I visited the customer this week. They supply phone gadgets to a large electronics chain that reopens the price every year. They want a phone-controlled airplane with a foam wing and two motors, for people who have never flown anything. It is a middle-priced gift: cost matters, but it must fly well out of the box. Volume is 50,000 a year.

What they asked for:
- It ships assembled in a box of 300 x 280 x 75 mm inside.
- Flying mass is 28 g at most, and cruise 6 m/s at most, so that it suits a sports hall.
- The powered part comes off the wing with a small screwdriver, and also clips onto a plane folded from an A4 sheet.
- Flights last at least 8 minutes, and radio reach is 60 m in the open.
- It recharges within 45 minutes from the micro-USB B lead they already pack (metal plug 6.85 x 1.8 mm). Plugging in can take 35 N.
- The user can see whether it is on or charging without opening it.
- It survives flying nose first into a wall (100 N on the nose) and a hard landing (5 N down on one motor).
- A jammed propeller must shut off by itself.
- The battery must ship by air under UN 38.3.

It is used indoors and outdoors in calm, dry weather, and launched by hand.

On our side: we mould small plastic pieces and assemble by hand. Our presses take pieces up to about 80 mm long. The assembly bench can screw, press, glue and crimp, but it does not solder; boards arrive tested.

# The design

**What the numbers ask for**

Stations below run aft from the nose tip, and heights from the axis of the spine that joins nose and tail.

At 28 g and 6 m/s, with a gentle lift coefficient of 0.44, the wing needs 2 x 0.275 / (1.2 x 36 x 0.44) = 0.029 m². The wall sets the structure: 24 g at 5 m/s carries 0.3 J, and stopping that in 3 mm takes 100 N. The nose must therefore give by millimetres.

**One sheet for the whole airframe**

A plain strip wing of 300 x 100 mm gives 0.030 m², barely enough, and still needs a tail. A near-round wing gives 0.035 m² in a span of 262 mm and carries the fins itself. Upturned rear flaps replace the tailplane.

A moulded wing would have a better section, but it is far beyond our presses. We cut 4 mm expanded polypropylene on a steel-rule die and set the creases hot: 9° of dihedral and 8° at the flaps. Polystyrene foam is stiffer but cracks in crashes. At 20 g/l, wing and fins weigh about 3.2 g (some 400 cm² x 0.4 cm x 0.02 g/cm³).

At 24 g the cruise is √(2 x 0.235 / (1.2 x 0.035 x 0.44)) = 5.0 m/s.

**Steering without moving surfaces**

A rudder would need an actuator, a linkage and a foam hinge, all at the tail, where mass spoils the balance. Two motors 38 mm apart steer by unequal thrust. With one stopped, the other turns the airplane with 0.15 N x 19 mm = 2.9 mN·m. Opposite-handed propellers cancel their torques.

Propellers at the nose would meet the wall first, so they push from the tail. The battery in the nose balances them. I estimate the balance at station 106, 11 mm ahead of the neutral point; this needs a glide test.

**Motor and propeller**

Each motor is a bought coreless unit, 6 x 14 mm, on 3.7 V and 1 A. At 0.58 mN·m and 40,000 rpm it gives 2.4 W. With half of that going into the air, a 35 mm propeller makes (0.5 x 2.4 x 0.048)^⅔ = 0.15 N, where 0.048 is √(2 x air density x disc area). Two make 0.30 N against a weight of 0.24 N. Drag should be near a quarter of the weight, so there is thrust to climb.

Gears and larger propellers would save current but add shafts, bearings and a wider cut-out. The propeller goes straight on the 0.8 mm shaft. In the motor, two sintered bushes carry the shaft and the end cap takes the thrust, which also presses the can home in its seat. Blade tips pass 3 mm apart and about 3 mm behind the foam.

**A spine that is also the cable duct**

The spine is a pultruded carbon tube, 2 mm square with a 1.2 mm bore. A nylon beam of equal stiffness would be about 5.6 mm square and weigh over 5 g, against 0.7 g.

Four 0.38 mm leads need a bore of 0.92 mm, so they pass. Four 0.6 mm leads would need 1.45 mm. The price is resistance: 0.43 m of such wire loses about 0.23 V at 1 A.

A 5 N landing on one motor bends the tube at the rear mount by 5 x 35.6 = 178 N·mm, or 145 MPa, which carbon carries easily. The twist of 95 N·mm would mean about 63 MPa of shear, close to what pultruded tube bears. On the foam wing the motor carrier sits only 0.3 mm above the sheet, which then shares the load. On a paper plane it has no such help, and the pod alone holds the tube: 5 x 149 = 745 N·mm, or about 605 MPa at the tray's socket. The nylon there isn't shown to hold.

**The pod: cell, board and a plug that pushes**

The pod is 18 mm wide and splits at its widest line, so that both halves draw freely from their moulds. The tray is black nylon with a 0.75 mm wall. The canopy is clear polycarbonate, so the board's lights show without a window.

The cell is 120 mAh and 4.3 g, bought with its own protection board. Doubling it would bring the airplane to 28.3 g, over the limit. Foam pads hold it above and below.

The charging socket hangs under the board. Its solder joints should not take 35 N alone, so two stops in the tray stand 0.15 mm ahead of it. They bear on 1.5 mm², which means 23 MPa at the full push. The board's screws have only 0.1 mm of play in their holes, so the solder joints still take the first part.

The soft polyurethane tip is hollow, and its tongue is trapped between tray and canopy. About half of a wall hit goes on to the spine, whose end bears on 2.5 mm² of tray: 20 MPa.

**Two wings, one power unit**

Gluing the wing on would rule out paper planes. Two clamps, 76.5 mm apart, each have a strap over the spine and a plate under the foam, drawn together by two screws. They squeeze the foam by a quarter.

Under the pod, a nylon clip with two spring arms and a 2 mm slot takes the keel fold of a paper plane. A small fin behind it spreads the fold.

**Making 50,000 a year**

Ten different small mouldings cover all the plastic pieces that we make; the largest is about 46 mm. Most need only a two-plate mould. The tray needs one slide for the spine's socket, the tip one for its holes, and the carrier three for its motor seats and socket. Crush ribs in the sockets and motor seats take up moulding scatter. All nine screws have the same 1.4 mm thread.

**Leads, assembly and service**

1. Press the motors into the carrier, then push carrier and tray dry onto the spine.
2. Thread the motors' own leads forward and crimp them into a keyed plug. No bench soldering is needed.
3. Wick glue into the sockets and glue on the wire cover.
4. Stick in the cell, plug in both connectors and screw down the board.
5. Add the tip and canopy, drive the pod screws from below, then fit the clip.
6. Press on the propellers, then clamp on the wing with its fins.

The leads are thinner than the plug's contacts accept, so each end is folded double before crimping. Pull-out strength must be proved on the first leads.

To reach the cell, straighten the antenna and take off the clip, two pod screws, the canopy and two board screws. The upper pads keep their liners, so the board lifts away.

**Check against the brief**

- Box: met, at 262 x 251 x 65 mm with a blade upright.
- Mass: 24 g by estimate, to be weighed.
- Cruise: 5.0 m/s by calculation, to be tested.
- Wing removal: met, four screws. Flight on paper: to be tested.
- Eight minutes: to be tested. The mean current must stay under 0.12 Ah / 0.133 h = 0.9 A, against 2 A at full throttle.
- Reach of 60 m: to be tested. The antenna is shorter than a quarter wave, and its matching parts cost signal.
- Charging: 0.12 Ah / 0.25 A is 29 minutes plus the final taper, to be tested. The packed plug fits: 6.85 x 1.8 mm in an opening of 6.9 x 1.85 mm.
- Plug force: to be tested, for the share that the solder joints take. First the stops must move closer or the screw holes widen, so that the stops touch before the screws do.
- Visible status: met, with one light for on and one for charging under the clear canopy.
- Wall: to be tested for the tip and cell.
- Hard landing: to be tested, above all on paper. Before release the tray's socket must be calculated, and the tube needs cross-wound fibres unless its maker shows enough shear strength.
- Jammed propeller: the controller cuts a motor that draws over 1.25 A for 50 ms; to be tested.
- UN 38.3: to be shown by the cell supplier's test summary.
- Press size and no bench soldering: met, at 46 mm against 80 mm and with crimped leads.
- Dry weather: met, as nothing needs sealing. Hand launch and first flights by beginners: to be tested.
- Cost: not costed. Volume: not shown. Prices, mould output and assembly time must be worked out.

The main trade-off is balance. The wing cannot slide on the spine, so the foam's density sets the balance, and sheet above 25 g/l must be refused. Fine trim is by bending the flaps' free corners.

design.py (build123d, millimetres) builds the pieces and their assembly, and ends with product, the parts list, where each made piece names the folder of its shop programs. Its other words: bodies: what moves as one, the first standing still; joins: how the copies of a body hold; joints: a tree, each at 0 in the pose drawn; holds_by: the pair that keeps a setting, or hand, or load; flexible: thin and springy; cables: drawn only; order: each copy with the way it comes from, and how far; show: about six seconds of the product at work; stands: false if it is held, hung or bolted down; yearly: how many are made in a year; spec: the ratings, loads, sizes and flows of such a product; drives: what moves each axis; balances: it walks, flies, swims or balances. Part 1 of 2:

FILE: design.py
"""Stations (y) run aft from the nose tip, heights (z) from the spine's axis, x toward the left wing."""
from functools import cache
from math import cos, hypot, radians, sin, tan

from build123d import *


DRAFT = 1  # on posts, ribs and walls along a mould's pull
LOW = (Align.CENTER, Align.CENTER, Align.MIN)
HIGH = (Align.CENTER, Align.CENTER, Align.MAX)

# Thread-forming screws, 1.4 mm pan head
SCREW_D, SCREW_HEAD_D, SCREW_HEAD_H, SCREW_POINT = 1.4, 2.7, 1.15, 1.1
PILOT_D, CLEAR_D, COUNTERBORE_D = 1.1, 1.6, 3
POD_SCREW_L, CLIP_SCREW_L, MOUNT_SCREW_L = 5, 4, 6

# Press fits in plastic: a bore with a little play, and three crush ribs that take up the moulding's scatter
BORE_PLAY, RIB_R, RIB_GRIP = 0.06, 0.4, 0.2

# Spine: pultruded square carbon tube
SPINE_W, SPINE_BORE, SPINE_SINK = 2, 1.2, 0.1  # the bore is countersunk at both ends, to spare the leads
SPINE_FRONT, SPINE_REAR = 50.5, 204  # ends inside the sockets
SOCKET_W = SPINE_W + 0.2  # with the glue gap
SOCKET_OUT, SOCKET_LEAD, SOCKET_WIRE_D, SOCKET_SHOULDER = 3.6, 0.25, 1.4, 0.65
SOCKET_RIB_AT, SOCKET_RIB_R, SOCKET_GRIP = 0.55, 0.3, 0.08  # two crush ribs on each flat centre and clock the spine

# Pod: a hexagon in section, widest at the seam between tray and canopy
POD_ROWS = [  # station, roof half width, roof height, seam half width, seam height, floor half width
    (10, 4.7, 8.9, 6.2, 3.6, 4.4),
    (20, 5.6, 10.8, 7.4, 4.4, 5.2),
    (30, 6.2, 11.9, 8.3, 5.0, 5.8),
    (40, 6.5, 12.3, 8.8, 5.3, 6.2),
    (50, 6.6, 12.2, 8.9, 5.3, 6.4),
    (60, 6.5, 11.8, 8.7, 5.1, 6.3),
]
POD_FLOOR, POD_REAR, POD_REAR_SEAM = -2, 58, 5.15
POD_LAND, POD_EDGE_R = 0.5, 0.5  # upright band on each side of the seam; edges of roof and floor
CANOPY_WALL = 1.05  # the least that fills in polycarbonate
TRAY_WALL = 0.75
CANOPY_REAR_LEAN, TRAY_REAR_LEAN = 2, 6
REAR_WALL_RATIO = 1.05  # the rear wall, which carries the socket, is a little thicker
JOINT_Y, JOINT_Z, JOINT_LEAN = 12.3, 9.35, 15  # slanted joint with the soft tip, from the roof down
POST_X, POST_Y, POST_D, POST_FOOT = 2.5, 17.6, 3.3, 2
POD_SCREW_Z, POST_CORED_TO = POST_FOOT - 0.8, 9
BULKHEAD_REAR = 19.8
PEG_X, PEG_Y, PEG_D, PEG_L, PEG_POST_D = 6.7, 55.6, 1.4, 2.2, 2.4
PEG_GRIP, PEG_FLUTE_D, PEG_ROOT = 0.1, 0.9, 0.2  # each peg has a blend at its root, and is gripped by three narrow lands that yield into the flutes between them
RIB_T, GUIDE_T, GUIDE_LEAD = 1.2, 1.1, 0.7  # the guides open downward, to find the board's edge
BOARD_RIBS = [(33, 6, 4.9), (50.4, 6.25, 6.2)]  # station, inner edge beside the board, inner edge of the ledge over it
FOLD_FIN_Y, FOLD_FIN_L, FOLD_FIN_H, FOLD_FIN_T = 53, 6, 4, 0.9  # spreads the fold of a paper wing

# Soft tip
NOSE_Z, NOSE_T, CHIN_Y = 6.1, 0.9, 16  # the underside runs on to the tray's floor at the chin
TIP_ROWS = [(-1, 4.15, 3.25), (17, 7.25, 4.1)]  # station, half width and height of the side crease
TIP_UPPER_LEAN, TIP_LOWER_LEAN = 19, 19
TONGUE_W, TONGUE_TOP, TONGUE_REAR, TONGUE_HOLE_D = 10, 4.4, 20.5, POST_D + 0.1  # its end also cushions the cell in a crash
TIP_POCKET = [(7, 2.2, 6.2), (14, 3.2, 7.9)]  # station, half width, ceiling

# Nose clip for paper wings
CLIP_W, CLIP_SLOT, CLIP_ROOT, CLIP_PRESS = 9.4, 2, 27.5, 0.3  # the arms are drawn as moulded, into the tray's floor: fitted, each presses on it with 0.7 N
CLIP_PROFILE = [(CHIN_Y, POD_FLOOR), (CLIP_ROOT, POD_FLOOR), (CLIP_ROOT, -3.3), (44, POD_FLOOR + CLIP_PRESS), (47.5, -3), (47.3, -3.8), (44, -3), (26, -5.6), (CHIN_Y, -2.6)]
CLIP_SCREW_Y, CLIP_SCREW_Z, CLIP_SEAT_Z, CLIP_BOSS_TOP, BOSS_D = 22.6, -3.4, -2.7, 1.75, 2.8
CLIP_CORING_X = 2.7
CLIP_PEG_H = 1.2  # the pegs plug the counterbores of the pod screws

# Cell, board and what stands on it
CELL_T, CELL_W, CELL_L, CELL_TAB, CELL_FRONT = 6, 11, 28, 4.5, 20.7
CELL_TAB_T, CELL_TAB_DROP = 3.6, 0.2
HEADER_PITCH, HEADER_END, HEADER_L, HEADER_H = 1.2, 1.5, 4.3, 1.4  # JST ACH sockets under the board, for the cell's and the motors' plugs
HEADER_WALL, HEADER_FLOOR, PLUG_PLAY, PLUG_KEY = 0.6, 0.2, 0.02, 0.4
CELL_WAYS, MOTOR_WAYS = 3, 4
CELL_SOCKET_Y, MOTOR_SOCKET_Y = 28.2, 45
PAD_W, PAD_L, PAD_R, PAD_T, PAD_SQUEEZE = 7, 6, 1, 1.5, 0.4  # a pad over the cell under each socket, and one opposite it on the floor
PAD_STATIONS = (CELL_SOCKET_Y, MOTOR_SOCKET_Y)
CELL_Z = POD_FLOOR + TRAY_WALL + PAD_T - PAD_SQUEEZE
BOARD_Z, BOARD_T = CELL_Z + CELL_T + PAD_T - PAD_SQUEEZE + HEADER_H, 0.8
BOARD_TOP = BOARD_Z + BOARD_T
BOARD_Y = 40  # station of the board's origin
BOARD_EDGE = [(5, 24.5), (5.7, 32), (6, 38), (6, 52.6), (5.2, 53.6), (5.2, 56.45)]  # half width, station
BOARD_SCREW_X, BOARD_SCREW_Y = 4.3, 50.7  # the board is screwed to two bosses of the tray
CRADLE_PLAY, CRADLE_T, CRADLE_LAP, CRADLE_H = 0.15, 0.9, 0.7, 1.4  # the tray's seat round the charging socket locates the board and takes the plug's push
ANTENNA_Y, ANTENNA_D, ANTENNA_CORE, ANTENNA_KNEE, ANTENNA_L, ANTENNA_LEAN = 48.3, 0.6, 0.4, 14, 13, 33
ANTENNA_HOLE_D = ANTENNA_CORE + 0.2
CONE_D, CONE_TOP, CONE_HOLE = 3.2, 13.5, 1
FUNNEL_D, FUNNEL_Z, FUNNEL_H = 2.6, 11, 0.8  # leads the antenna into its hole
SWITCH_Y, SWITCH_L, SWITCH_W, SWITCH_H, SWITCH_TRAVEL = 53.2, 6.7, 2.6, 1.4, 2
LEVER_L, LEVER_W, LEVER_TOP = 1.4, 0.9, 13.2
USB_W, USB_H, USB_L, USB_MOUTH = 7.5, 2.45, 5, 57.3  # micro-USB B receptacle
USB_PLUG_W, USB_PLUG_H, USB_PLUG_L = 6.9, 1.85, 3.5  # room for a micro-USB B plug
USB_Z = BOARD_Z - USB_H

# Motor carrier, from the mouth of its socket
CARRIER_Y, CARRIER_L = 194, 14.4
MOTOR_X, MOTOR_Z = 19, 2.5
WEB_Z, WEB_T, WEB_BLEND = -1.7, 1.1, 1.6
RAMP_FOOT, RAMP_TOP = 10.4, 3.3  # the ramp rises aft at 45 degrees
SLEEVE_D, SLEEVE_FRONT, SLEEVE_CAP, SLEEVE_EDGE_R, SLEEVE_MOUTH_R = 7.5, 3.5, 0.6, 0.5, 0.3
PEDESTAL_X = 14.8
GUSSETS = [(6.1, 4.5, 1.8), (10.7, 4.5, 1.8)]  # place, start, height on the ramp
GUSSET_T = 0.7
LEDGE_X, LEDGE_FRONT, LEDGE_TOP = 14, 7.5, 2.2  # the flat step beside each sleeve, over the way of its leads
KEEL_L, KEEL_Z, KEEL_T = 5, -5.7, 0.9
GROOVE_D, GROOVE_R, GROOVE_ANGLE = 1.5, 3.25, 35  # way of the leads along the can
GROOVE_RUNOUT = 0.9  # the groove's blind end slopes with the leads' bend, and leaves a full wall at the sleeve's front corner
COVER_W, COVER_T = 30, 0.6

# Coreless motor of the nearest stock size, 6 x 14
MOTOR_D, MOTOR_L, MOTOR_WALL, MOTOR_NOSE_D, MOTOR_NOSE_H = 6, 14, 0.25, 2.2, 0.5
SHAFT_D, SHAFT_OUT, BUSH_D, BUSH_L = 0.8, 4.5, 1.6, 1.2
MAGNET_D, MAGNET_END, CUP_OUT, CUP_IN, CUP_END, COMMUTATOR_D = 4.5, 9.6, 5.3, 4.7, 11, 1.4
END_CAP_L, END_CAP_SINK = 2.2, 0.4
MOTOR_Y = 213.1

# Propellers
PROP_D, HUB_D, HUB_L, BLADE_Z = 35, 3.5, 5, 1.7
HUB_BORE_L, HUB_GRIP = 3.7, 0.1  # the shaft's end stops the hub clear of the motor's nose
HUB_Y = MOTOR_Y + SHAFT_OUT - HUB_BORE_L
BLADE_PLAN = [(0.9, 1.1), (2, 1.3), (5, 2.35), (8, 3.05), (11.5, 3.4), (14.5, 3.1), (16.6, 1.9)]  # radius, half width
BLADE_ROWS = [(0.6, 34, 1.2), (5, 29, 1), (9.5, 23, 0.9), (14, 18, 0.8), (18.5, 14, 0.8)]
BLADE_HALF, BLADE_LAND, BLADE_CAMBER = 4.5, 0.3, 0.5
LEFT_BLADE_POSE, RIGHT_BLADE_POSE = 37, -23

# Foam wing, in the flat
FOAM_T, WING_TOP, CREASE_R = 4, -2, 4
FOAM_DENSITY, FOAM_DENSITY_MOST = 20, 25  # g/l, as ordered and as still accepted; the balance depends on it
FOAM_GRADE = f"expanded polypropylene (EPP) sheet, {FOAM_T} mm, {FOAM_DENSITY} g/l, at most {FOAM_DENSITY_MOST} g/l"
WING_EDGE = [(11, 53.5, 0), (45, 63.5, 155), (99, 110.5, 185), (130, 170, 140), (133.5, 244.5, 42)]  # x, station, radius
NOSE_NOTCH_Y, PROP_NOTCH_X, PROP_NOTCH_Y, CENTRE_REAR, WING_REAR = 59, 41.5, 211, 220, 246.5
FIN_X, DIHEDRAL = 66, 9
FLAP_Y, FLAP_ANGLE = 222, 8  # the flaps set the trim; their free outer corners can be bent by hand
TAB_FRONT, TAB_REAR, FIN_GRIP = 188, 225, 0.2  # the fin's tab and its tight slot
WINDOW_W, WINDOW_FRONT, WINDOW_REAR = 9, 78.5, 183.5
KEEL_HOLE_W, KEEL_HOLE_L = 4, 6  # takes the carrier's keel
FIN_FRONT, FIN_REAR = 176, 246
FIN_EDGE = [(211, 34.5, 180), (254, 61, 12)]  # station, height, radius

# Mounts, from the line of their screws toward the long end
MOUNT_STATIONS = (94.5, 171)
MOUNT_W, MOUNT_LONG, MOUNT_SHORT, MOUNT_T = 9.6, 10, 8.5, 0.8
STRAP_SQUEEZE, PLATE_SQUEEZE = 0.2, 0.8  # together a quarter of the foam
MOUNT_SCREW_X, MOUNT_PIN_X, MOUNT_PIN_Y, MOUNT_PIN_D = 2.5, 1.9, -6, 1.6
STRAP_Z, PLATE_Z = WING_TOP - STRAP_SQUEEZE, WING_TOP - FOAM_T + PLATE_SQUEEZE
STRAP_FLARE_L, STRAP_FLARE, STRAP_BOSS_D, STRAP_BOSS_TOP, STRAP_SOCKET_TOP = 4.5, 0.8, 3, 1.4, 1.2
SPIGOT_D, SPIGOT_L, SPIGOT_PLAY, PLATE_BOSS_D, PLATE_SKIRT, SKIRT_T = 2.4, 1.7, 0.2, 3.8, 2.2, 0.7
CLAMP_GAP = 0.3  # left between strap and plate, so that the screws always draw them onto the spine

FLOOR = -13.8  # the lowest blade tip; the airplane is launched by hand and has no feet


def across(half, station, round_ends=0):
    """A section square to the spine, from its half on +x."""
    with BuildSketch(Plane.XZ.offset(-station)) as section:
        Polygon(*half, *[(-x, z) for x, z in reversed(half)], align=None)
        if round_ends:
            fillet(section.vertices().filter_by(lambda v: abs(v.Y - half[-1][1]) < 1e-6), round_ends)
    return section.sketch


def sideways(profile, width, x=0):
    """A side profile (station, height), drawn out across the airplane."""
    with BuildPart() as prism:
        with BuildSketch(Plane.YZ.offset(x - width / 2)):
            Polygon(*profile, align=None)
        extrude(amount=width, dir=(1, 0, 0))
    return prism.part


def tapered(x, y, width, length, root, end):
    """A rib or block that narrows by the draft from the height of its root to that of its end."""
    with BuildPart() as block:
        for z, less in ((root, 0), (end, 2 * abs(end - root) * tan(radians(DRAFT * 0.6)))):
            with BuildSketch(Plane.XY.offset(z)), Locations((x, y)):
                Rectangle(width - less, length - less)
        loft()
    return block.part


def post(x, y, d, end, root):
    """A round post, or the pin of a hole, of diameter d at its end, which widens by the draft toward its root."""
    with BuildPart() as cone:
        with Locations(Plane((x, y, end), z_dir=(0, 0, root - end))):
            Cone(d / 2, d / 2 + abs(root - end) * tan(radians(DRAFT * 0.6)), abs(root - end), align=LOW)
    return cone.part


def turned(profile):
    """A round part from its profile (radius, height)."""
    with BuildPart() as part:
        with BuildSketch(Plane.XZ):
            Polygon(*profile, align=None)
        revolve(axis=Axis.Z)
    return part.part


def ribbed_bore(mouth, d, depth, grip=RIB_GRIP):
    """The room of a press fit for a shaft of diameter d, from the plane of its mouth inward: a straight bore with a lead-in and three crush ribs."""
    radius, rib_at = (d + BORE_PLAY) / 2, (d - grip) / 2 + RIB_R
    with BuildPart() as bore:
        Cylinder(radius, depth, align=LOW)
        with PolarLocations(rib_at, 3, 60):
            Cylinder(RIB_R, depth, align=LOW, mode=Mode.SUBTRACT)
        Cone(radius + 0.15, (d - grip) / 2 - 0.05, 0.6, align=LOW)
    return mouth * bore.part


def rounded_outline(corners):
    """A flat outline through corners (x, y) or (x, y, radius)."""
    with BuildSketch() as outline:
        Polygon(*[c[:2] for c in corners], align=None)
        for x, y, radius in (c for c in corners if len(c) > 2 and c[2]):
            fillet(outline.vertices().sort_by_distance((x, y, 0))[0], radius)
    return outline.sketch


def both_sides(x, y, z=0):
    return [(-x, y, z), (x, y, z)]


# ---------------------------------------------------------------- pod

JOINT = Plane((0, JOINT_Y, JOINT_Z), x_dir=(1, 0, 0), z_dir=(0, cos(radians(JOINT_LEAN)), sin(radians(JOINT_LEAN))))
CHIN = Plane((0, CHIN_Y, POD_FLOOR), z_dir=(0, NOSE_Z - NOSE_T / 2 - POD_FLOOR, CHIN_Y))


@cache
def pod_body(side, wall=0):
    """The pod above (1) or below (-1) its seam. With a wall: the room inside, open to the front and past the seam."""
    sections = []
    for station, roof_w, roof_z, seam_w, seam_z, floor_w in POD_ROWS:
        far_w, far_z = (roof_w, roof_z) if side > 0 else (floor_w, POD_FLOOR)
        knee = seam_z + side * POD_LAND
        lean = (seam_w - far_w) / abs(far_z - knee)
        inset = wall * hypot(1, lean)
        half = [(seam_w - wall, seam_z - side * (4 if wall else 0)), (seam_w - wall, knee - side * (inset - wall) / lean), (far_w - inset + lean * wall, far_z - side * wall)]
        sections.append(across(half, station, POD_EDGE_R))
    lean = radians(CANOPY_REAR_LEAN if side > 0 else -TRAY_REAR_LEAN)
    with BuildPart() as body:
        loft(sections)
        split(bisect_by=Plane((0, POD_REAR - wall * REAR_WALL_RATIO, POD_REAR_SEAM), z_dir=(0, -cos(lean), -sin(lean))))
        if not wall:
            split(bisect_by=JOINT)
            split(bisect_by=CHIN)
    return body.part


def spine_socket(mouth, bottom, wire_to):
    """The square socket of the spine, with its lead-in, its crush ribs and the hole for the leads beyond its shoulder."""
    way = 1 if bottom > mouth else -1
    with BuildPart() as hole:
        with BuildSketch(Plane.XZ.offset(-mouth + way)):
            Rectangle(SOCKET_W + 2 * SOCKET_LEAD, SOCKET_W + 2 * SOCKET_LEAD)
        with BuildSketch(Plane.XZ.offset(-mouth)):
            Rectangle(SOCKET_W + 2 * SOCKET_LEAD, SOCKET_W + 2 * SOCKET_LEAD)
        for station in (mouth + way * SOCKET_LEAD, bottom):
            with BuildSketch(Plane.XZ.offset(-station)):
                Rectangle(SOCKET_W, SOCKET_W)
        loft(ruled=True)
        rib_at, rib_l = (SPINE_W - SOCKET_GRIP) / 2 + SOCKET_RIB_R, abs(bottom - mouth) - 2 * SOCKET_LEAD
        rib = turned([(0, 0), (SOCKET_RIB_R, 0), (SOCKET_RIB_R, rib_l - 0.5), (SOCKET_RIB_R / 3, rib_l), (0, rib_l)])
        with Locations(Plane((0, bottom, 0), x_dir=(1, 0, 0), z_dir=(0, -way, 0))), PolarLocations(rib_at, 4), Locations((0, -SOCKET_RIB_AT), (0, SOCKET_RIB_AT)):
            add(rib, mode=Mode.SUBTRACT)
        with Locations((0, (bottom + wire_to) / 2, 0)):
            Cylinder(SOCKET_WIRE_D / 2, abs(wire_to - bottom), rotation=(90, 0, 0))
    return hole.part


TRAY_SOCKET = (POD_REAR - POD_REAR_SEAM * tan(radians(TRAY_REAR_LEAN)), SPINE_FRONT, SPINE_FRONT - SOCKET_SHOULDER - 0.2)


@cache
def make_tray():
    floor, block_top, socket_front = POD_FLOOR + TRAY_WALL / 2, POD_REAR_SEAM - 0.15, SPINE_FRONT - SOCKET_SHOULDER
    cradle_x, cradle_y, lean = USB_W / 2 + CRADLE_PLAY, USB_MOUTH - USB_L - CRADLE_PLAY, (USB_Z - floor) * tan(radians(DRAFT * 0.6))
    with BuildPart() as fittings:
        add(tapered(0, (JOINT_Y + BULKHEAD_REAR) / 2, 20, BULKHEAD_REAR - JOINT_Y, floor, POST_FOOT))  # bulkhead under the tip's tongue
        add(post(0, CLIP_SCREW_Y, BOSS_D, CLIP_BOSS_TOP, floor))
        add(tapered(0, (socket_front + POD_REAR) / 2, SOCKET_OUT, POD_REAR - socket_front, floor, SOCKET_OUT / 2))
        add(tapered(0, BOARD_SCREW_Y, 20, TRAY_WALL, floor, SOCKET_OUT / 2 - 0.2))  # frame that ties the socket into the bosses and side walls
        add(tapered(0, POD_REAR - 2.5, 0.8, 5, SOCKET_OUT / 2, USB_Z))  # backs the charging socket
        for x in (-1, 1):
            add(post(x * BOARD_SCREW_X, BOARD_SCREW_Y, BOSS_D, BOARD_Z, floor))
            add(tapered(x * (BOARD_SCREW_X + 3), BOARD_SCREW_Y, 6, TRAY_WALL, floor, block_top - 0.3))
            for inner, rear in ((cradle_x, PEG_Y - 1), (cradle_x - CRADLE_LAP, cradle_y)):  # cheek beside the charging socket, and stop ahead of it
                outer, front = cradle_x + CRADLE_T, BOARD_SCREW_Y + 0.2
                add(tapered(x * (inner + outer) / 2, (front + rear) / 2, outer - inner + 2 * lean, rear - front + 2 * lean, floor, USB_Z + CRADLE_H))
            add(tapered(x * (PEG_X + 0.25), PEG_Y + 0.5, 4.5, 4, floor, block_top))  # corner blocks for the canopy's pegs
        add(pod_body(-1, TRAY_WALL / 2), mode=Mode.INTERSECT)
        split(bisect_by=JOINT)
        split(bisect_by=CHIN)
    with BuildPart() as tray:
        add(pod_body(-1))
        add(pod_body(-1, TRAY_WALL), mode=Mode.SUBTRACT)
        add(fittings.part)
        add(post(0, CLIP_SCREW_Y, BOSS_D, CLIP_SEAT_Z, floor))  # spigot for the clip
        add(tapered(0, FOLD_FIN_Y, FOLD_FIN_T, FOLD_FIN_L, floor, POD_FLOOR - FOLD_FIN_H))
        chamfer(tray.faces().sort_by(Axis.Z)[0].edges().filter_by(Axis.X), 1.2)
        add(spine_socket(*TRAY_SOCKET), mode=Mode.SUBTRACT)
        for x in (-POST_X, POST_X):
            add(post(x, POST_Y, COUNTERBORE_D, POD_SCREW_Z, POD_FLOOR - 1), mode=Mode.SUBTRACT)
        with Locations(*both_sides(POST_X, POST_Y, POST_FOOT)):
            Cylinder(CLEAR_D / 2, 2, align=HIGH, mode=Mode.SUBTRACT)
        with Locations((0, CLIP_SCREW_Y, CLIP_SEAT_Z)):
            Cylinder(PILOT_D / 2, CLIP_SCREW_Z + CLIP_SCREW_L + 0.5 - CLIP_SEAT_Z, align=LOW, mode=Mode.SUBTRACT)
        for side in (-1, 1):
            with Locations(Plane((side * PEG_X, PEG_Y, block_top), x_dir=(-side, 0, 0), z_dir=(0, 0, -1))):
                Cylinder((PEG_D - PEG_GRIP) / 2, PEG_L + 0.2, align=LOW, mode=Mode.SUBTRACT)
                with PolarLocations(PEG_FLUTE_D / 2 - 0.05, 3):
                    Cylinder(PEG_FLUTE_D / 2, PEG_L + 0.2, align=LOW, mode=Mode.SUBTRACT)
                Cone(PEG_D / 2 + PEG_ROOT, PEG_D / 2 - PEG_ROOT, 2 * PEG_ROOT, align=LOW, mode=Mode.SUBTRACT)
            add(post(side * BOARD_SCREW_X, BOARD_SCREW_Y, PILOT_D, BOARD_TOP - POD_SCREW_L - 1, BOARD_Z), mode=Mode.SUBTRACT)
    return tray.part


USB_NOTCH_W, USB_NOTCH_TOP = USB_W + 0.5, BOARD_Z + 0.25


def board_guide(side, station, edge, foot):
    """A rib down the canopy's wall that passes the board's edge and leans away under it."""
    with BuildPart() as guide:
        for z, inner, thick in ((BOARD_TOP, edge, GUIDE_T), (foot, edge + GUIDE_LEAD, GUIDE_T - 0.1)):
            with BuildSketch(Plane.XY.offset(z)), Locations((side * (inner + 2), station)):
                Rectangle(4, thick)
        loft()
    return guide.part


@cache
def make_canopy():
    roof = max(row[2] for row in POD_ROWS)
    seam = POD_REAR_SEAM + 0.25
    with BuildPart() as fittings:
        for x in (-1, 1):
            add(post(x * POST_X, POST_Y, POST_D, POST_FOOT, roof))
            add(tapered(x * POST_X, POST_Y - 3.5, RIB_T, 7, roof, TONGUE_TOP))  # these ribs press on the tip's tongue
            add(tapered(x * (POST_X + 3), POST_Y, 6, RIB_T, roof, TONGUE_TOP))
            for station, guide, ledge in BOARD_RIBS:
                add(board_guide(x, station, guide, seam + 0.2))
                add(tapered(x * (ledge + 2), station, 4, RIB_T, roof, BOARD_TOP))
            add(post(x * PEG_X, PEG_Y, PEG_POST_D, seam, roof))
            add(tapered(x * (PEG_X + 1.4), PEG_Y + 1.4, 4, 4, roof, seam))  # ties the post into the corner
        add(pod_body(1, CANOPY_WALL / 2), mode=Mode.INTERSECT)
        split(bisect_by=JOINT)
    with BuildPart() as canopy:
        add(pod_body(1))
        add(pod_body(1, CANOPY_WALL), mode=Mode.SUBTRACT)
        add(fittings.part)
        with Locations(*both_sides(PEG_X, PEG_Y, seam)):
            Cylinder(PEG_D / 2, seam - POD_REAR_SEAM + PEG_L, align=HIGH)
            Cone(PEG_D / 2, PEG_D / 2 + PEG_ROOT, PEG_ROOT, align=HIGH)
        chamfer(canopy.edges().filter_by(GeomType.CIRCLE).filter_by(lambda e: abs(e.center().Z - POD_REAR_SEAM + PEG_L) < 0.01), 0.25)
        with Locations((0, ANTENNA_Y, roof - CANOPY_WALL / 2)):
            Cone(CONE_D / 2, CONE_HOLE / 2 + 0.4, CONE_TOP - roof + CANOPY_WALL / 2, align=LOW)
        with Locations((0, ANTENNA_Y, CONE_TOP)):
            Cylinder(CONE_HOLE / 2, CONE_TOP - BOARD_TOP, align=HIGH, mode=Mode.SUBTRACT)
        with Locations((0, ANTENNA_Y, FUNNEL_Z)):
            Cone(FUNNEL_D / 2, CONE_HOLE / 2, FUNNEL_H, align=LOW, mode=Mode.SUBTRACT)
        with BuildSketch(Plane.XY.offset(BOARD_TOP + 1)), Locations((0, SWITCH_Y)):
            RectangleRounded(LEVER_L + SWITCH_TRAVEL + 2, LEVER_W + 1, 0.4)
        extrude(amount=4, mode=Mode.SUBTRACT)
        with Locations((0, POD_REAR, USB_NOTCH_TOP)):
            Box(USB_NOTCH_W, 3 * CANOPY_WALL, 6, align=HIGH, mode=Mode.SUBTRACT)
        for x in (-POST_X, POST_X):
            add(post(x, POST_Y, PILOT_D, POST_CORED_TO, POST_FOOT), mode=Mode.SUBTRACT)
    return canopy.part


def tip_pocket():
    """The hollow over the tongue, which lets the tip give in a crash."""
    with BuildPart() as pocket:
        loft([across([(w, TONGUE_TOP + 0.2 + (TIP_POCKET[-1][0] - station) * 0.02), (w - 0.4, z)], station) for station, w, z in TIP_POCKET])
    return pocket.part


@cache
def make_tip():
    upper, lower = tan(radians(TIP_UPPER_LEAN)), tan(radians(TIP_LOWER_LEAN))
    with BuildPart() as tip:
        loft([across([(w - 7 * lower, z - POD_LAND - 7), (w, z - POD_LAND), (w, z + POD_LAND), (w - 7 * upper, z + POD_LAND + 7)], station) for station, w, z in TIP_ROWS])
        add(sideways([(0, NOSE_Z - NOSE_T / 2), (CHIN_Y, POD_FLOOR), (CHIN_Y, JOINT_Z), (JOINT_Y, JOINT_Z), (0, NOSE_Z + NOSE_T / 2)], 20), mode=Mode.INTERSECT)
        split(bisect_by=JOINT, keep=Keep.BOTTOM)
        fillet(tip.faces().sort_by(Axis.Y)[0].edges().filter_by(Axis.X), 0.45)
        add(tip_pocket(), mode=Mode.SUBTRACT)
        loft([across([(TONGUE_W / 2 - less, POST_FOOT + less / 4), (TONGUE_W / 2 - less, TONGUE_TOP - less / 4)], station) for station, less in ((JOINT_Y, -0.15), (TONGUE_REAR, 0.15))])
        with Locations(*both_sides(POST_X, POST_Y, POST_FOOT - 1)):
            Cylinder(TONGUE_HOLE_D / 2, TONGUE_TOP, align=LOW, mode=Mode.SUBTRACT)
    return tip.part


@cache
def make_clip():
    with BuildPart() as clip:
        add(sideways(CLIP_PROFILE, CLIP_W + 1))
        extrude(across([(CLIP_W / 2 - 1, POD_FLOOR - 4), (CLIP_W / 2 + 0.25, POD_FLOOR + 1)], JOINT_Y), amount=POD_REAR, dir=(0, 1, 0), mode=Mode.INTERSECT)
        with BuildSketch(Plane.XY.offset(POD_FLOOR + 1)), Locations((0, CLIP_ROOT + 16)):
            SlotOverall(30, CLIP_SLOT, rotation=90)  # takes the keel fold between the two arms
        extrude(amount=-6, mode=Mode.SUBTRACT)
        with Locations(*both_sides(POST_X, POST_Y, POD_FLOOR)):
            Cone(COUNTERBORE_D / 2 - 0.05, COUNTERBORE_D / 2 - 0.2, CLIP_PEG_H, align=LOW)
        for x in (-1, 1):
            add(tapered(x * CLIP_CORING_X, CLIP_ROOT - 2.2, 1.2, 2.8, POD_FLOOR, CLIP_SCREW_Z), mode=Mode.SUBTRACT)  # coring
        with Locations((0, CLIP_SCREW_Y, POD_FLOOR)):
            Cylinder(BOSS_D / 2 + 0.1, POD_FLOOR - CLIP_SEAT_Z, align=HIGH, mode=Mode.SUBTRACT)
            Cylinder(CLEAR_D / 2, 5, align=HIGH, mode=Mode.SUBTRACT)
        add(post(0, CLIP_SCREW_Y, COUNTERBORE_D, CLIP_SCREW_Z, CLIP_SCREW_Z - 3), mode=Mode.SUBTRACT)
    return clip.part


def make_screw(length):
    with BuildPart() as screw:
        with BuildSketch(Plane.XZ):
            Polygon((0, -length), (0.15, -length), (SCREW_D / 2, SCREW_POINT - length), (SCREW_D / 2, 0), (SCREW_HEAD_D / 2, 0), (SCREW_HEAD_D / 2, SCREW_HEAD_H), (0, SCREW_HEAD_H), align=None)
        revolve(axis=Axis.Z)
        fillet(screw.faces().sort_by(Axis.Z)[-1].edges(), 0.5)
        with Locations((0, 0, SCREW_HEAD_H)):
            for turn in (0, 90):
                Box(1.5, 0.35, 0.7, rotation=(0, 0, turn), align=HIGH, mode=Mode.SUBTRACT)
    return screw.part


def make_pod_screw():
    return make_screw(POD_SCREW_L)


def make_board_screw():
    return make_screw(POD_SCREW_L)


def make_clip_screw():
    return make_screw(CLIP_SCREW_L)


def make_mount_screw():
    return make_screw(MOUNT_SCREW_L)


# ---------------------------------------------------------------- electrics in the pod


def make_cell():
    """Pouch cell, from its taped front end, where the leads leave."""
    with BuildPart() as cell:
        with Locations((0, (CELL_TAB + CELL_L) / 2, 0)):
            Box(CELL_W, CELL_L - CELL_TAB, CELL_T, align=LOW)
        fillet(cell.edges().filter_by(Axis.Y), 0.3 * CELL_T)
        fillet(cell.faces().sort_by(Axis.Y)[-1].edges(), 0.12 * CELL_T)
        with Locations((0, CELL_TAB / 2, CELL_T - CELL_TAB_DROP)):
            Box(CELL_W - 3, CELL_TAB, CELL_TAB_T, align=HIGH)
        fillet(cell.faces().sort_by(Axis.Y)[0].edges(), 1)
    return cell.part


def make_cell_pad():
    with BuildPart() as pad:
        with BuildSketch():
            RectangleRounded(PAD_W, PAD_L, PAD_R)
        extrude(amount=PAD_T)
    return pad.part


def make_board():
    half = [(x, station - BOARD_Y) for x, station in BOARD_EDGE]
    with BuildPart() as board:
        with BuildSketch():
            Polygon(*half, *[(-x, y) for x, y in reversed(half)], align=None)
            with Locations(*both_sides(BOARD_SCREW_X, BOARD_SCREW_Y - BOARD_Y)):
                Circle(CLEAR_D / 2, mode=Mode.SUBTRACT)
            with Locations((0, ANTENNA_Y - BOARD_Y)):
                Circle(ANTENNA_HOLE_D / 2, mode=Mode.SUBTRACT)
        extrude(amount=BOARD_T)
    return board.part


def ways_across(ways):
    """Places of a plug's contacts."""
    return [(n - (ways - 1) / 2) * HEADER_PITCH for n in range(ways)]


def plug(ways, play=0):
    """A crimp plug as it hangs in its socket, with the leads leaving toward +y; its narrow tail and one cut corner key it. With play: its room."""
    half, front = ways_across(ways)[-1] + HEADER_END - HEADER_WALL + play, HEADER_WALL - HEADER_L / 2 - play
    neck, tail = HEADER_L / 2 - HEADER_WALL + play, half - PLUG_KEY
    with BuildPart() as housing:
        with BuildSketch(Plane.XY.offset(-HEADER_FLOOR)):
            Polygon((-half, front), (half - PLUG_KEY, front), (half, front + PLUG_KEY), (half, neck), (tail, neck), (tail, HEADER_L / 2), (-tail, HEADER_L / 2), (-tail, neck), (-half, neck), align=None)
        extrude(amount=HEADER_FLOOR - HEADER_H)
    return housing.part


def header(ways):
    """A socket that hangs under the board; its plug is pressed in from below."""
    with BuildPart() as socket:
        Box(2 * (ways_across(ways)[-1] + HEADER_END), HEADER_L, HEADER_H, align=HIGH)
        add(plug(ways, PLUG_PLAY), mode=Mode.SUBTRACT)
    return socket.part


def make_cell_socket():
    return header(CELL_WAYS)


def make_cell_plug():
    return plug(CELL_WAYS)


def make_motor_socket():
    return header(MOTOR_WAYS)


def make_motor_plug():
    return plug(MOTOR_WAYS)


def make_switch_body():
    with BuildPart() as body:
        Box(SWITCH_L, SWITCH_W, SWITCH_H, align=LOW)
        with Locations((0, 0, SWITCH_H)):
            Box(LEVER_L + SWITCH_TRAVEL + 0.06, LEVER_W + 0.1, SWITCH_H - 0.4, align=HIGH, mode=Mode.SUBTRACT)
    return body.part


def make_switch_lever():
    with BuildPart() as lever:
        with Locations((0, 0, 0.45)):
            Box(LEVER_L, LEVER_W, LEVER_TOP - BOARD_TOP - 0.45, align=LOW)
        chamfer(lever.faces().sort_by(Axis.Z)[-1].edges(), 0.15)
    return lever.part


def make_usb_socket():
    """Micro-USB B receptacle, hanging under the board, from its mouth."""
    with BuildPart() as socket:
        for w, h, depth, mode in ((USB_W, USB_H, USB_L, Mode.ADD), (USB_PLUG_W, USB_PLUG_H, USB_PLUG_L, Mode.SUBTRACT)):
            top = (h - USB_H) / 2
            extrude(across([(w / 2, top - h), (w / 2, top - 0.75), (w / 2 - 0.75, top)], 0), amount=depth, dir=(0, -1, 0), mode=mode)
        with Locations((0, -USB_PLUG_L / 2 - 0.4, -USB_H / 2 - 0.25)):
            Box(5, USB_PLUG_L - 0.7, 0.6)  # tongue with the five contacts
    return socket.part


def make_antenna():
    """Insulated wire, from the board's top; its stripped end stands in the board. It is straight while the canopy goes on, and is then bent aft."""
    knee, lean = Vector(0, 0, ANTENNA_KNEE - BOARD_TOP), radians(ANTENNA_LEAN)
    with BuildPart() as antenna:
        with BuildLine():
            FilletPolyline((0, 0, 0), knee, knee + Vector(0, sin(lean), cos(lean)) * ANTENNA_L, radius=3 * ANTENNA_D)
        with BuildSketch():
            Circle(ANTENNA_D / 2)
        sweep()
        Cylinder(ANTENNA_CORE / 2, BOARD_T + 0.2, align=HIGH)
    return antenna.part


# ---------------------------------------------------------------- spine and tail


def make_spine():
    with BuildPart() as spine:
        with BuildSketch(Plane.XZ):
            RectangleRounded(SPINE_W, SPINE_W, 0.15)
            Circle(SPINE_BORE / 2, mode=Mode.SUBTRACT)
        extrude(amount=SPINE_FRONT - SPINE_REAR)
        chamfer(spine.edges().filter_by(GeomType.CIRCLE).group_by(SortBy.RADIUS)[-1], SPINE_SINK)
    return spine.part


WEB_TOP = WEB_Z + WEB_T
RAMP_UNDER_TOP = WEB_Z + CARRIER_L - RAMP_FOOT
MOTOR_SEAT = MOTOR_Y - MOTOR_L - CARRIER_Y
CARRIER_SOCKET = (0, SPINE_REAR - CARRIER_Y, RAMP_FOOT + 2.6)


def ramp_station(z):
    """Where the ramp's upper face reaches that height."""
    return CARRIER_L - (RAMP_TOP - z)


def groove_place(side, radius, aside=0):
    """x and z of a place on the line from a motor's axis through the groove of its leads."""
    a = radians(GROOVE_ANGLE)
    return side * (MOTOR_X - radius * cos(a) - aside * sin(a)), MOTOR_Z - radius * sin(a) + aside * cos(a)


@cache
def motor_pocket(side):
    """The seat of a motor, the room for its leads ahead of it, and their groove."""
    floor = SLEEVE_FRONT + SLEEVE_CAP
    depth, (groove_x, groove_z) = CARRIER_L - floor, groove_place(side, 1)
    mouth = Plane((side * MOTOR_X, CARRIER_L, MOTOR_Z), x_dir=(groove_x - side * MOTOR_X, 0, groove_z - MOTOR_Z), z_dir=(0, -1, 0))
    with BuildPart() as pocket:
        add(ribbed_bore(mouth, MOTOR_D, CARRIER_L - MOTOR_SEAT))
        with Locations(mouth):
            Cylinder(MOTOR_D / 2 - 0.5, depth, align=LOW)
        for station, reach in ((floor, GROOVE_R - GROOVE_RUNOUT), (floor + GROOVE_RUNOUT, GROOVE_R), (CARRIER_L, GROOVE_R)):
            less = 2 * (CARRIER_L - station) * tan(radians(DRAFT * 0.6))
            with BuildSketch(Plane.XZ.offset(-station)):
                SlotArc(Edge.make_line(groove_place(side, 1), groove_place(side, reach)), GROOVE_D - less)
        loft(ruled=True)
    return pocket.part


@cache
def make_carrier():
    under_ramp = [(RAMP_FOOT, WEB_Z), (CARRIER_L, RAMP_UNDER_TOP)]
    above_ramp = Plane((0, RAMP_FOOT - 0.4, WEB_Z), z_dir=(0, -1, 1))
    with BuildPart() as carrier:
        add(sideways([(0, WEB_Z), *under_ramp, (CARRIER_L, RAMP_TOP), (ramp_station(WEB_TOP), WEB_TOP), (0, WEB_TOP)], 2 * MOTOR_X))
        with BuildSketch(Plane.XY.offset(WEB_Z)):  # the web's swept front edge
            half = [(SOCKET_OUT / 2, 0), (PEDESTAL_X, SLEEVE_FRONT + SLEEVE_EDGE_R), (MOTOR_X, SLEEVE_FRONT + SLEEVE_EDGE_R), (MOTOR_X, CARRIER_L)]
            Polygon(*half, *[(-x, y) for x, y in reversed(half)], align=None)
        extrude(amount=RAMP_TOP - WEB_Z, mode=Mode.INTERSECT)
        top = SOCKET_OUT / 2
        add(sideways([(0, WEB_Z), under_ramp[0], (ramp_station(top) + 0.4, top), (0, top)], SOCKET_OUT))
        for side in (-1, 1):
            for x, start, high in GUSSETS:
                add(sideways([(start, WEB_TOP - 0.2), (RAMP_FOOT, WEB_TOP - 0.2), (ramp_station(high) + 0.4, high), (ramp_station(high), high), (start, WEB_TOP)], GUSSET_T, side * x))
            add(tapered(side * (LEDGE_X + 1.5), (LEDGE_FRONT + CARRIER_L) / 2, 3, CARRIER_L - LEDGE_FRONT, WEB_TOP - 0.2, LEDGE_TOP).split(above_ramp))
            with BuildPart(mode=Mode.PRIVATE) as pedestal:
                extrude(across([(MOTOR_X, WEB_Z), (MOTOR_X, MOTOR_Z - 0.3)], SLEEVE_FRONT + SLEEVE_EDGE_R), amount=CARRIER_L, dir=(0, 1, 0))
                split(bisect_by=Plane((side * PEDESTAL_X, 0, WEB_TOP), z_dir=(side, 0, -tan(radians(DRAFT)))))
                split(bisect_by=Plane((0, RAMP_FOOT, WEB_Z), z_dir=(0, -1, 1)))
            add(pedestal.part)
            with BuildSketch(Plane.XZ.offset(-SLEEVE_FRONT - SLEEVE_EDGE_R)):  # blends the pedestal into the web
                Polygon(*[(side * (PEDESTAL_X + x), WEB_TOP + z) for x, z in ((-WEB_BLEND, 0), (-WEB_BLEND, -0.2), (0.3, -0.2), (0.3, WEB_BLEND + 0.3))][::side], align=None)
            extrude(amount=RAMP_FOOT - SLEEVE_FRONT, dir=(0, 1, 0))
            with BuildPart(mode=Mode.PRIVATE) as sleeve:
                with Locations(Plane((side * MOTOR_X, SLEEVE_FRONT, MOTOR_Z), x_dir=(0, 0, -1), z_dir=(0, 1, 0))):
                    Cylinder(SLEEVE_D / 2, CARRIER_L - SLEEVE_FRONT, align=LOW)
                fillet(sleeve.faces().sort_by(Axis.Y)[0].edges(), SLEEVE_EDGE_R - 0.05)
                fillet(sleeve.faces().sort_by(Axis.Y)[-1].edges(), SLEEVE_MOUTH_R)
            add(sleeve.part)
            add(motor_pocket(side), mode=Mode.SUBTRACT)
        add(tapered(0, 0.5 + KEEL_L / 2, KEEL_T, KEEL_L, WEB_Z, KEEL_Z))
        add(spine_socket(*CARRIER_SOCKET), mode=Mode.SUBTRACT)
    return carrier.part


COVER_L = CARRIER_L - RAMP_FOOT


def make_wire_cover():
    """Closes the room under the ramp; from the ramp's foot."""
    with BuildPart() as cover:
        add(sideways([(0.3, 0), (COVER_L - 0.1, 0), (COVER_L, COVER_L - 0.3), (COVER_L - 0.3, COVER_L - 0.3), (COVER_L - COVER_T, COVER_L - COVER_T), (COVER_L - COVER_T - 0.2, COVER_T), (COVER_T, COVER_T), (0.3, 0.3)], COVER_W))
        for side in (-1, 1):
            split(bisect_by=Plane((side * COVER_W / 2, 0, COVER_L), z_dir=(-side, 0, tan(radians(DRAFT)))))
    return cover.part


CAN_IN, BEARING_END = MOTOR_D / 2 - MOTOR_WALL, MAGNET_END + 0.3


def make_motor_can():
    """Drawn steel can with the tube that carries magnet and bushes; the shaft leaves at z = 0."""
    with BuildPart() as can:
        add(turned([(BUSH_D / 2, MOTOR_NOSE_H), (BUSH_D / 2, -BEARING_END), (MOTOR_NOSE_D / 2, -BEARING_END), (MOTOR_NOSE_D / 2, -0.4), (CAN_IN, -0.4), (CAN_IN, -MOTOR_L),
                    (MOTOR_D / 2, -MOTOR_L), (MOTOR_D / 2, 0), (MOTOR_NOSE_D / 2, 0), (MOTOR_NOSE_D / 2, MOTOR_NOSE_H)]))
        fillet(can.edges().filter_by(GeomType.CIRCLE).group_by(Axis.Z)[-2].sort_by(SortBy.RADIUS)[-1], 0.4)
    return can.part


def make_motor_magnet():
    return turned([(MOTOR_NOSE_D / 2, -0.4), (MOTOR_NOSE_D / 2, -MAGNET_END), (MAGNET_D / 2, -MAGNET_END), (MAGNET_D / 2, -0.4)])


def make_motor_bush():
    return turned([(SHAFT_D / 2 + 0.02, 0), (BUSH_D / 2, 0), (BUSH_D / 2, BUSH_L), (SHAFT_D / 2 + 0.02, BUSH_L)])


def make_motor_end_cap():
    """Plastic cap with the two brushes, which lie along the commutator."""
    back = END_CAP_SINK - MOTOR_L
    with BuildPart() as cap:
        add(turned([(0, back), (CAN_IN, back), (CAN_IN, back + END_CAP_L), (CAN_IN - 0.5, back + END_CAP_L), (CAN_IN - 0.5, back + 0.7), (0, back + 0.7)]))
        with Locations(*both_sides(COMMUTATOR_D / 2 + 0.07, 0, back + 1.4)):
            Box(0.1, 2 * CAN_IN - 0.8, 0.5)
    return cap.part


def make_motor_rotor():
    """Shaft, hub and commutator."""
    hub, back = -BEARING_END - 0.05, END_CAP_SINK - MOTOR_L + 0.75
    return turned([(0, back), (COMMUTATOR_D / 2, back), (COMMUTATOR_D / 2, -CUP_END), (CUP_IN / 2, -CUP_END), (CUP_IN / 2, hub - 0.3), (BUSH_D / 2, hub - 0.3), (BUSH_D / 2, hub),
                   (SHAFT_D / 2, hub), (SHAFT_D / 2, SHAFT_OUT - 0.15), (SHAFT_D / 2 - 0.15, SHAFT_OUT), (0, SHAFT_OUT)])


def make_motor_winding():
    """The ironless cup of copper that turns between magnet and can."""
    return turned([(CUP_IN / 2, -CUP_END), (CUP_OUT / 2, -CUP_END), (CUP_OUT / 2, -0.8), (CUP_IN / 2, -0.8)])


def camber_line(angle, hand, rise=0, edge_rise=0):
    """Three points of a blade's section (across, along the shaft); it is hollow toward the rear."""
    slope = -hand * tan(radians(angle))
    return [(y, BLADE_Z + slope * y + lift) for y, lift in ((-BLADE_HALF, BLADE_CAMBER + edge_rise), (0, rise), (BLADE_HALF, BLADE_CAMBER + edge_rise))]


def propeller(hand):
    """Pushes toward -z when it turns about +z (hand 1) or the other way (-1)."""
    with BuildPart() as blade:
        for radius, angle, thick in BLADE_ROWS:
            front, rear = (camber_line(angle, hand, way * thick / 2, way * BLADE_LAND / 2) for way in (-1, 1))
            with BuildSketch(Plane.YZ.offset(radius)):
                with BuildLine():
                    ThreePointArc(*front)
                    Line(front[-1], rear[-1])
                    ThreePointArc(*reversed(rear))
                    Line(rear[0], front[0])
                make_face()
        loft()
        with BuildSketch(Plane.XY.offset(-HUB_L)):
            with BuildLine():
                edge = Spline(*BLADE_PLAN, (PROP_D / 2, 0), *[(r, -w) for r, w in reversed(BLADE_PLAN)])
                Line(edge @ 1, edge @ 0)
            make_face()
        extrude(amount=3 * HUB_L, dir=(0, 0, 1), mode=Mode.INTERSECT)
    with BuildPart() as prop:
        add(turned([(0, 0), (HUB_D / 2 - 0.05, 0), (HUB_D / 2, BLADE_Z), (HUB_D / 2 - 0.1, HUB_L), (0, HUB_L)]))
        fillet(prop.faces().sort_by(Axis.Z)[-1].edges(), 1)
        with PolarLocations(0, 2):
            add(blade.part)
        add(ribbed_bore(Plane.XY, SHAFT_D, HUB_BORE_L, HUB_GRIP), mode=Mode.SUBTRACT)
    return prop.part


@cache
def make_left_propeller():
    return propeller(-1)


@cache
def make_right_propeller():
    return propeller(1)


# ---------------------------------------------------------------- foam airframe

SLOT_IN, SLOT_OUT = FIN_X - (FOAM_T - FIN_GRIP) / 2, FIN_X + (FOAM_T - FIN_GRIP) / 2
WINDOWS = [(WINDOW_FRONT, MOUNT_STATIONS[0] + PLATE_BOSS_D / 2), (MOUNT_STATIONS[1] - PLATE_BOSS_D / 2, WINDOW_REAR)]
WING_HOLES = [(WINDOW_W, *window) for window in WINDOWS] + [(KEEL_HOLE_W, CARRIER_Y, CARRIER_Y + KEEL_HOLE_L)]  # width, from, to
WING_HALF = [(WING_EDGE[0][0], NOSE_NOTCH_Y), *WING_EDGE, (SLOT_IN, WING_REAR), (SLOT_IN, TAB_REAR), (SLOT_OUT, TAB_REAR), (SLOT_OUT, TAB_FRONT), (SLOT_IN, TAB_FRONT),
             (SLOT_IN, CENTRE_REAR), (PROP_NOTCH_X, CENTRE_REAR), (PROP_NOTCH_X, PROP_NOTCH_Y)]
WING_OUTLINE = WING_HALF + [(-x, *rest) for x, *rest in reversed(WING_HALF)]
DIHEDRAL_BAND, FLAP_BAND = (radians(angle) * (CREASE_R + FOAM_T / 2) for angle in (DIHEDRAL, FLAP_ANGLE))


def creased(start, along, angle, band):
    """Moves what lies beyond a crease from the flat into its place. The crease's band begins at start; it is on the left of along."""
    along = Vector(along)
    centre = Vector(start) + Vector(0, 0, FOAM_T + CREASE_R)
    return Pos(centre) * Location((0, 0, 0), along, angle) * Pos(-centre) * Pos(along.cross(Vector(0, 0, 1)) * band)


@cache
def make_wing():
    """Cut flat, underside at z = 0; the outer panels and their rear flaps are creased upward."""
    inner, outer = FIN_X - DIHEDRAL_BAND / 2, FIN_X + DIHEDRAL_BAND / 2
    ahead, behind = FLAP_Y - FLAP_BAND / 2, FLAP_Y + FLAP_BAND / 2
    panel = creased((inner, 0, 0), (0, -1, 0), DIHEDRAL, DIHEDRAL_BAND)
    flap = panel * creased((0, ahead, 0), (1, 0, 0), FLAP_ANGLE, FLAP_BAND)
    zones = [((0, 0), (inner, ahead), Location()), ((outer, 0), (2 * WING_REAR, ahead), panel), ((0, behind), (2 * WING_REAR, 2 * WING_REAR), flap)]
    flat, parts = rounded_outline(WING_OUTLINE), []
    for (x0, y0), (x1, y1), place in zones:
        with BuildPart() as zone:
            with BuildSketch():
                add(flat)
                with Locations((x0, y0)):
                    Rectangle(x1 - x0, y1 - y0, align=(Align.MIN, Align.MIN), mode=Mode.INTERSECT)
            extrude(amount=FOAM_T, dir=(0, 0, 1))
        parts.append((zone.part, place))

    def rim(zone, axis, end):
        part, place = parts[zone]
        return place * part.faces().filter_by(axis).sort_by(axis)[end]

    with BuildPart() as wing:
        add([place * part for part, place in parts])
        loft([rim(0, Axis.X, -1), rim(1, Axis.X, 0)])
        loft([rim(1, Axis.Y, -1), rim(2, Axis.Y, 0)])
        mirror(about=Plane.YZ)
        for width, front, rear in WING_HOLES:
            with Locations((0, (front + rear) / 2, 0)):
                Box(width, rear - front, FOAM_T, align=LOW, mode=Mode.SUBTRACT)
    return wing.part


FIN_OUTLINE = [(station - FIN_FRONT, z - WING_TOP, *radius) for station, z, *radius in [
    (FIN_FRONT, WING_TOP), (TAB_FRONT, WING_TOP), (TAB_FRONT, WING_TOP - FOAM_T), (TAB_REAR, WING_TOP - FOAM_T), (TAB_REAR, WING_TOP + (TAB_REAR - FLAP_Y) * tan(radians(FLAP_ANGLE))),
    (FIN_REAR, WING_TOP + (FIN_REAR - FLAP_Y) * tan(radians(FLAP_ANGLE))), *reversed(FIN_EDGE)]]


def make_fin():
    """Cut flat, from the foot of its leading edge. Its sloping heel rests on the flap."""
    with BuildPart() as fin:
        extrude(rounded_outline(FIN_OUTLINE), amount=FOAM_T, dir=(0, 0, 1))
    return fin.part


STRAP_UNDERSIDE = [(-MOUNT_SHORT, STRAP_Z), (MOUNT_LONG - STRAP_FLARE_L, STRAP_Z), (MOUNT_LONG, STRAP_Z + STRAP_FLARE)]

@cache
def make_strap():
    ridge = SOCKET_OUT / 2
    with BuildPart() as strap:
        extrude(across([(ridge + 0.1, STRAP_Z), (ridge - 0.1, ridge)], -MOUNT_SHORT, 0.6), amount=MOUNT_SHORT + MOUNT_LONG, dir=(0, 1, 0))
        add(sideways([*STRAP_UNDERSIDE, (MOUNT_LONG - 0.3, ridge + 1), (0.3 - MOUNT_SHORT, ridge + 1)], MOUNT_W), mode=Mode.INTERSECT)
        add(sideways(STRAP_UNDERSIDE + [(y, z + MOUNT_T) for y, z in reversed(STRAP_UNDERSIDE)], MOUNT_W))
        for x in (-1, 1):
            add(post(x * MOUNT_SCREW_X, 0, STRAP_BOSS_D, STRAP_BOSS_TOP, STRAP_Z + MOUNT_T / 2))
            add(post(x * MOUNT_PIN_X, MOUNT_PIN_Y, MOUNT_PIN_D + 1.6, STRAP_SOCKET_TOP, STRAP_Z + MOUNT_T / 2))
        with Locations(*both_sides(MOUNT_SCREW_X, 0, STRAP_Z)):
            Cylinder(SPIGOT_D / 2, SPIGOT_L, align=HIGH)
        chamfer(strap.faces().group_by(Axis.Z)[0].edges(), 0.2)
        extrude(across([(SOCKET_W / 2 + 0.1, STRAP_Z - 0.1), (SOCKET_W / 2 - 0.03, SPINE_W / 2)], -MOUNT_SHORT), amount=MOUNT_SHORT + MOUNT_LONG, dir=(0, 1, 0), mode=Mode.SUBTRACT)
        with BuildSketch(Plane.XY.offset(STRAP_Z)), Locations((0, MOUNT_PIN_Y)):
            SlotCenterToCenter(2 * MOUNT_PIN_X, MOUNT_PIN_D + 0.2)
        extrude(amount=STRAP_SOCKET_TOP - 0.7 - STRAP_Z, mode=Mode.SUBTRACT)
        with Locations(*both_sides(MOUNT_SCREW_X, 0, STRAP_BOSS_TOP)):
            Cylinder(PILOT_D / 2, MOUNT_SCREW_L, align=HIGH, mode=Mode.SUBTRACT)
    return strap.part


@cache
def make_mount_plate():
    """Lies under the wing; its two saddles press the spine into the strap's groove."""
    under, middle, length = PLATE_Z - MOUNT_T, (MOUNT_LONG - MOUNT_SHORT) / 2, MOUNT_LONG + MOUNT_SHORT
    with BuildPart() as plate:
        with BuildSketch(Plane.XY.offset(PLATE_Z)), Locations((0, middle)):
            RectangleRounded(MOUNT_W, length, 0.8)
        extrude(amount=-PLATE_SKIRT, taper=DRAFT)
        add(tapered(0, middle, MOUNT_W - 2 * SKIRT_T, length - 2 * SKIRT_T, PLATE_Z - PLATE_SKIRT, under), mode=Mode.SUBTRACT)
        add(sideways([(-MOUNT_SHORT, under), (-MOUNT_SHORT, PLATE_Z - PLATE_SKIRT), (4 - MOUNT_SHORT, PLATE_Z - PLATE_SKIRT)], MOUNT_W + 1), mode=Mode.SUBTRACT)
        for x in (-1, 1):
            add(post(x * MOUNT_SCREW_X, 0, PLATE_BOSS_D, STRAP_Z - CLAMP_GAP, PLATE_Z))
            add(post(x * MOUNT_PIN_X, MOUNT_PIN_Y, MOUNT_PIN_D, STRAP_SOCKET_TOP - 0.7 - CLAMP_GAP, PLATE_Z))
        chamfer(plate.faces().group_by(Axis.Z)[-1].edges(), 0.35)
        add(tapered(0, MOUNT_PIN_Y, 2 * MOUNT_PIN_X, 1, PLATE_Z, -SPINE_W / 2))
        add(tapered(0, 0, SPINE_W - 0.1, 1.8, PLATE_Z, -SPINE_W / 2))
        with Locations(*both_sides(MOUNT_SCREW_X, 0, STRAP_Z)):
            Cylinder((SPIGOT_D + SPIGOT_PLAY) / 2, SPIGOT_L + CLAMP_GAP, align=HIGH, mode=Mode.SUBTRACT)
        for x in (-1, 1):
            add(post(x * MOUNT_SCREW_X, 0, CLEAR_D, STRAP_Z - SPIGOT_L, under), mode=Mode.SUBTRACT)
    return plate.part


if __name__ == "__main__":
    air = Pos(0, 0, -FLOOR)
    upward = Rot(180, 0, 0)
    aft = Rot(-90, 0, 0)
    motors = [air * Pos(x, MOTOR_Y, MOTOR_Z) * aft for x in (MOTOR_X, -MOTOR_X)]
    mounts = [air * Pos(0, station, 0) * Rot(0, 0, turn) for station, turn in zip(MOUNT_STATIONS, (0, 180))]
    pad_places = [(0, station, z) for z in (CELL_Z - PAD_T + PAD_SQUEEZE / 2, CELL_Z + CELL_T - PAD_SQUEEZE / 2) for station in PAD_STATIONS]
    cell_socket, motor_socket = air * Pos(0, CELL_SOCKET_Y, BOARD_Z) * Rot(0, 0, 90), air * Pos(0, MOTOR_SOCKET_Y, BOARD_Z)
    board_screw = make_board_screw()
    pod_screw, mount_screw, cell_pad, fin, strap, plate = make_pod_screw(), make_mount_screw(), make_cell_pad(), make_fin(), make_strap(), make_mount_plate()
    can, magnet, bush, end_cap, rotor, winding = make_motor_can(), make_motor_magnet(), make_motor_bush(), make_motor_end_cap(), make_motor_rotor(), make_motor_winding()
    assembly = Compound(children=[
        air * Pos(0, SPINE_FRONT, 0) * make_spine(),  # Spine-1
        air * make_tray(),  # Tray-1
        air * make_canopy(),  # Canopy-1
        air * make_tip(),  # Soft tip-1
        air * make_clip(),  # Nose clip-1
        *[air * Pos(place) * upward * pod_screw for place in both_sides(POST_X, POST_Y, POD_SCREW_Z)],  # Pod screw
        air * Pos(0, CLIP_SCREW_Y, CLIP_SCREW_Z) * upward * make_clip_screw(),  # Clip screw-1
        air * Pos(0, CELL_FRONT, CELL_Z) * make_cell(),  # Cell-1
        *[air * Pos(place) * cell_pad for place in pad_places],  # Cell pad
        air * Pos(0, BOARD_Y, BOARD_Z) * make_board(),  # Flight board-1
        *[air * Pos(place) * board_screw for place in both_sides(BOARD_SCREW_X, BOARD_SCREW_Y, BOARD_TOP)],  # Board screw
        cell_socket * make_cell_socket(),  # Cell socket-1
        cell_socket * make_cell_plug(),  # Cell plug-1
        motor_socket * make_motor_socket(),  # Motor socket-1
        motor_socket * make_motor_plug(),  # Motor plug-1
        air * Pos(0, SWITCH_Y, BOARD_TOP) * make_switch_body(),  # Switch body-1
        air * Pos(SWITCH_TRAVEL / 2, SWITCH_Y, BOARD_TOP) * make_switch_lever(),  # Switch lever-1
        air * Pos(0, USB_MOUTH, BOARD_Z) * make_usb_socket(),  # Charging socket-1
        air * Pos(0, ANTENNA_Y, BOARD_TOP) * make_antenna(),  # Antenna-1
        air * Pos(0, CARRIER_Y, 0) * make_carrier(),  # Motor carrier-1
        air * Pos(0, CARRIER_Y + RAMP_FOOT, WEB_Z) * make_wire_cover(),  # Wire cover-1
        *[place * can for place in motors],  # Motor can
        *[place * magnet for place in motors],  # Motor magnet
        *[place * Pos(0, 0, z) * bush for place in motors for z in (MOTOR_NOSE_H - BUSH_L, -BEARING_END)],  # Motor bush
        *[place * end_cap for place in motors],  # Motor end cap
        *[place * rotor for place in motors],  # Motor rotor
        *[place * winding for place in motors],  # Motor winding
        air * Pos(MOTOR_X, HUB_Y, MOTOR_Z) * aft * Rot(0, 0, LEFT_BLADE_POSE - 90) * make_left_propeller(),  # Left propeller-1
        air * Pos(-MOTOR_X, HUB_Y, MOTOR_Z) * aft * Rot(0, 0, RIGHT_BLADE_POSE - 90) * make_right_propeller(),  # Right propeller-1
        air * Pos(0, 0, WING_TOP - FOAM_T) * make_wing(),  # Wing-1
        *[air * Pos(x - FOAM_T / 2, FIN_FRONT, WING_TOP) * Plane.YZ.location * fin for x in (FIN_X, -FIN_X)],  # Fin
        *[place * strap for place in mounts],  # Mount strap
        *[place * plate for place in mounts],  # Mount plate
        *[place * Pos(at) * upward * mount_screw for place in mounts for at in both_sides(MOUNT_SCREW_X, 0, PLATE_Z - MOUNT_T)],  # Mount screw
    ])


def at(x, y, z):
    """A place on the airplane, in the frame of the floor."""
    return [x, y, z - FLOOR]


AFT, FORWARD, UP, DOWN = [0, 1, 0], [0, -1, 0], [0, 0, 1], [0, 0, -1]
LEAD_D, CELL_LEAD_D = 0.38, 0.6  # FEP-insulated strands: the motors' own leads, AWG 32, and the cell's, AWG 28
LEAD_COLOURS = {(1, 1): "red", (1, -1): "blue", (-1, 1): "white", (-1, -1): "black"}  # by side and level
PLUG_Z = BOARD_Z - (HEADER_FLOOR + HEADER_H) / 2
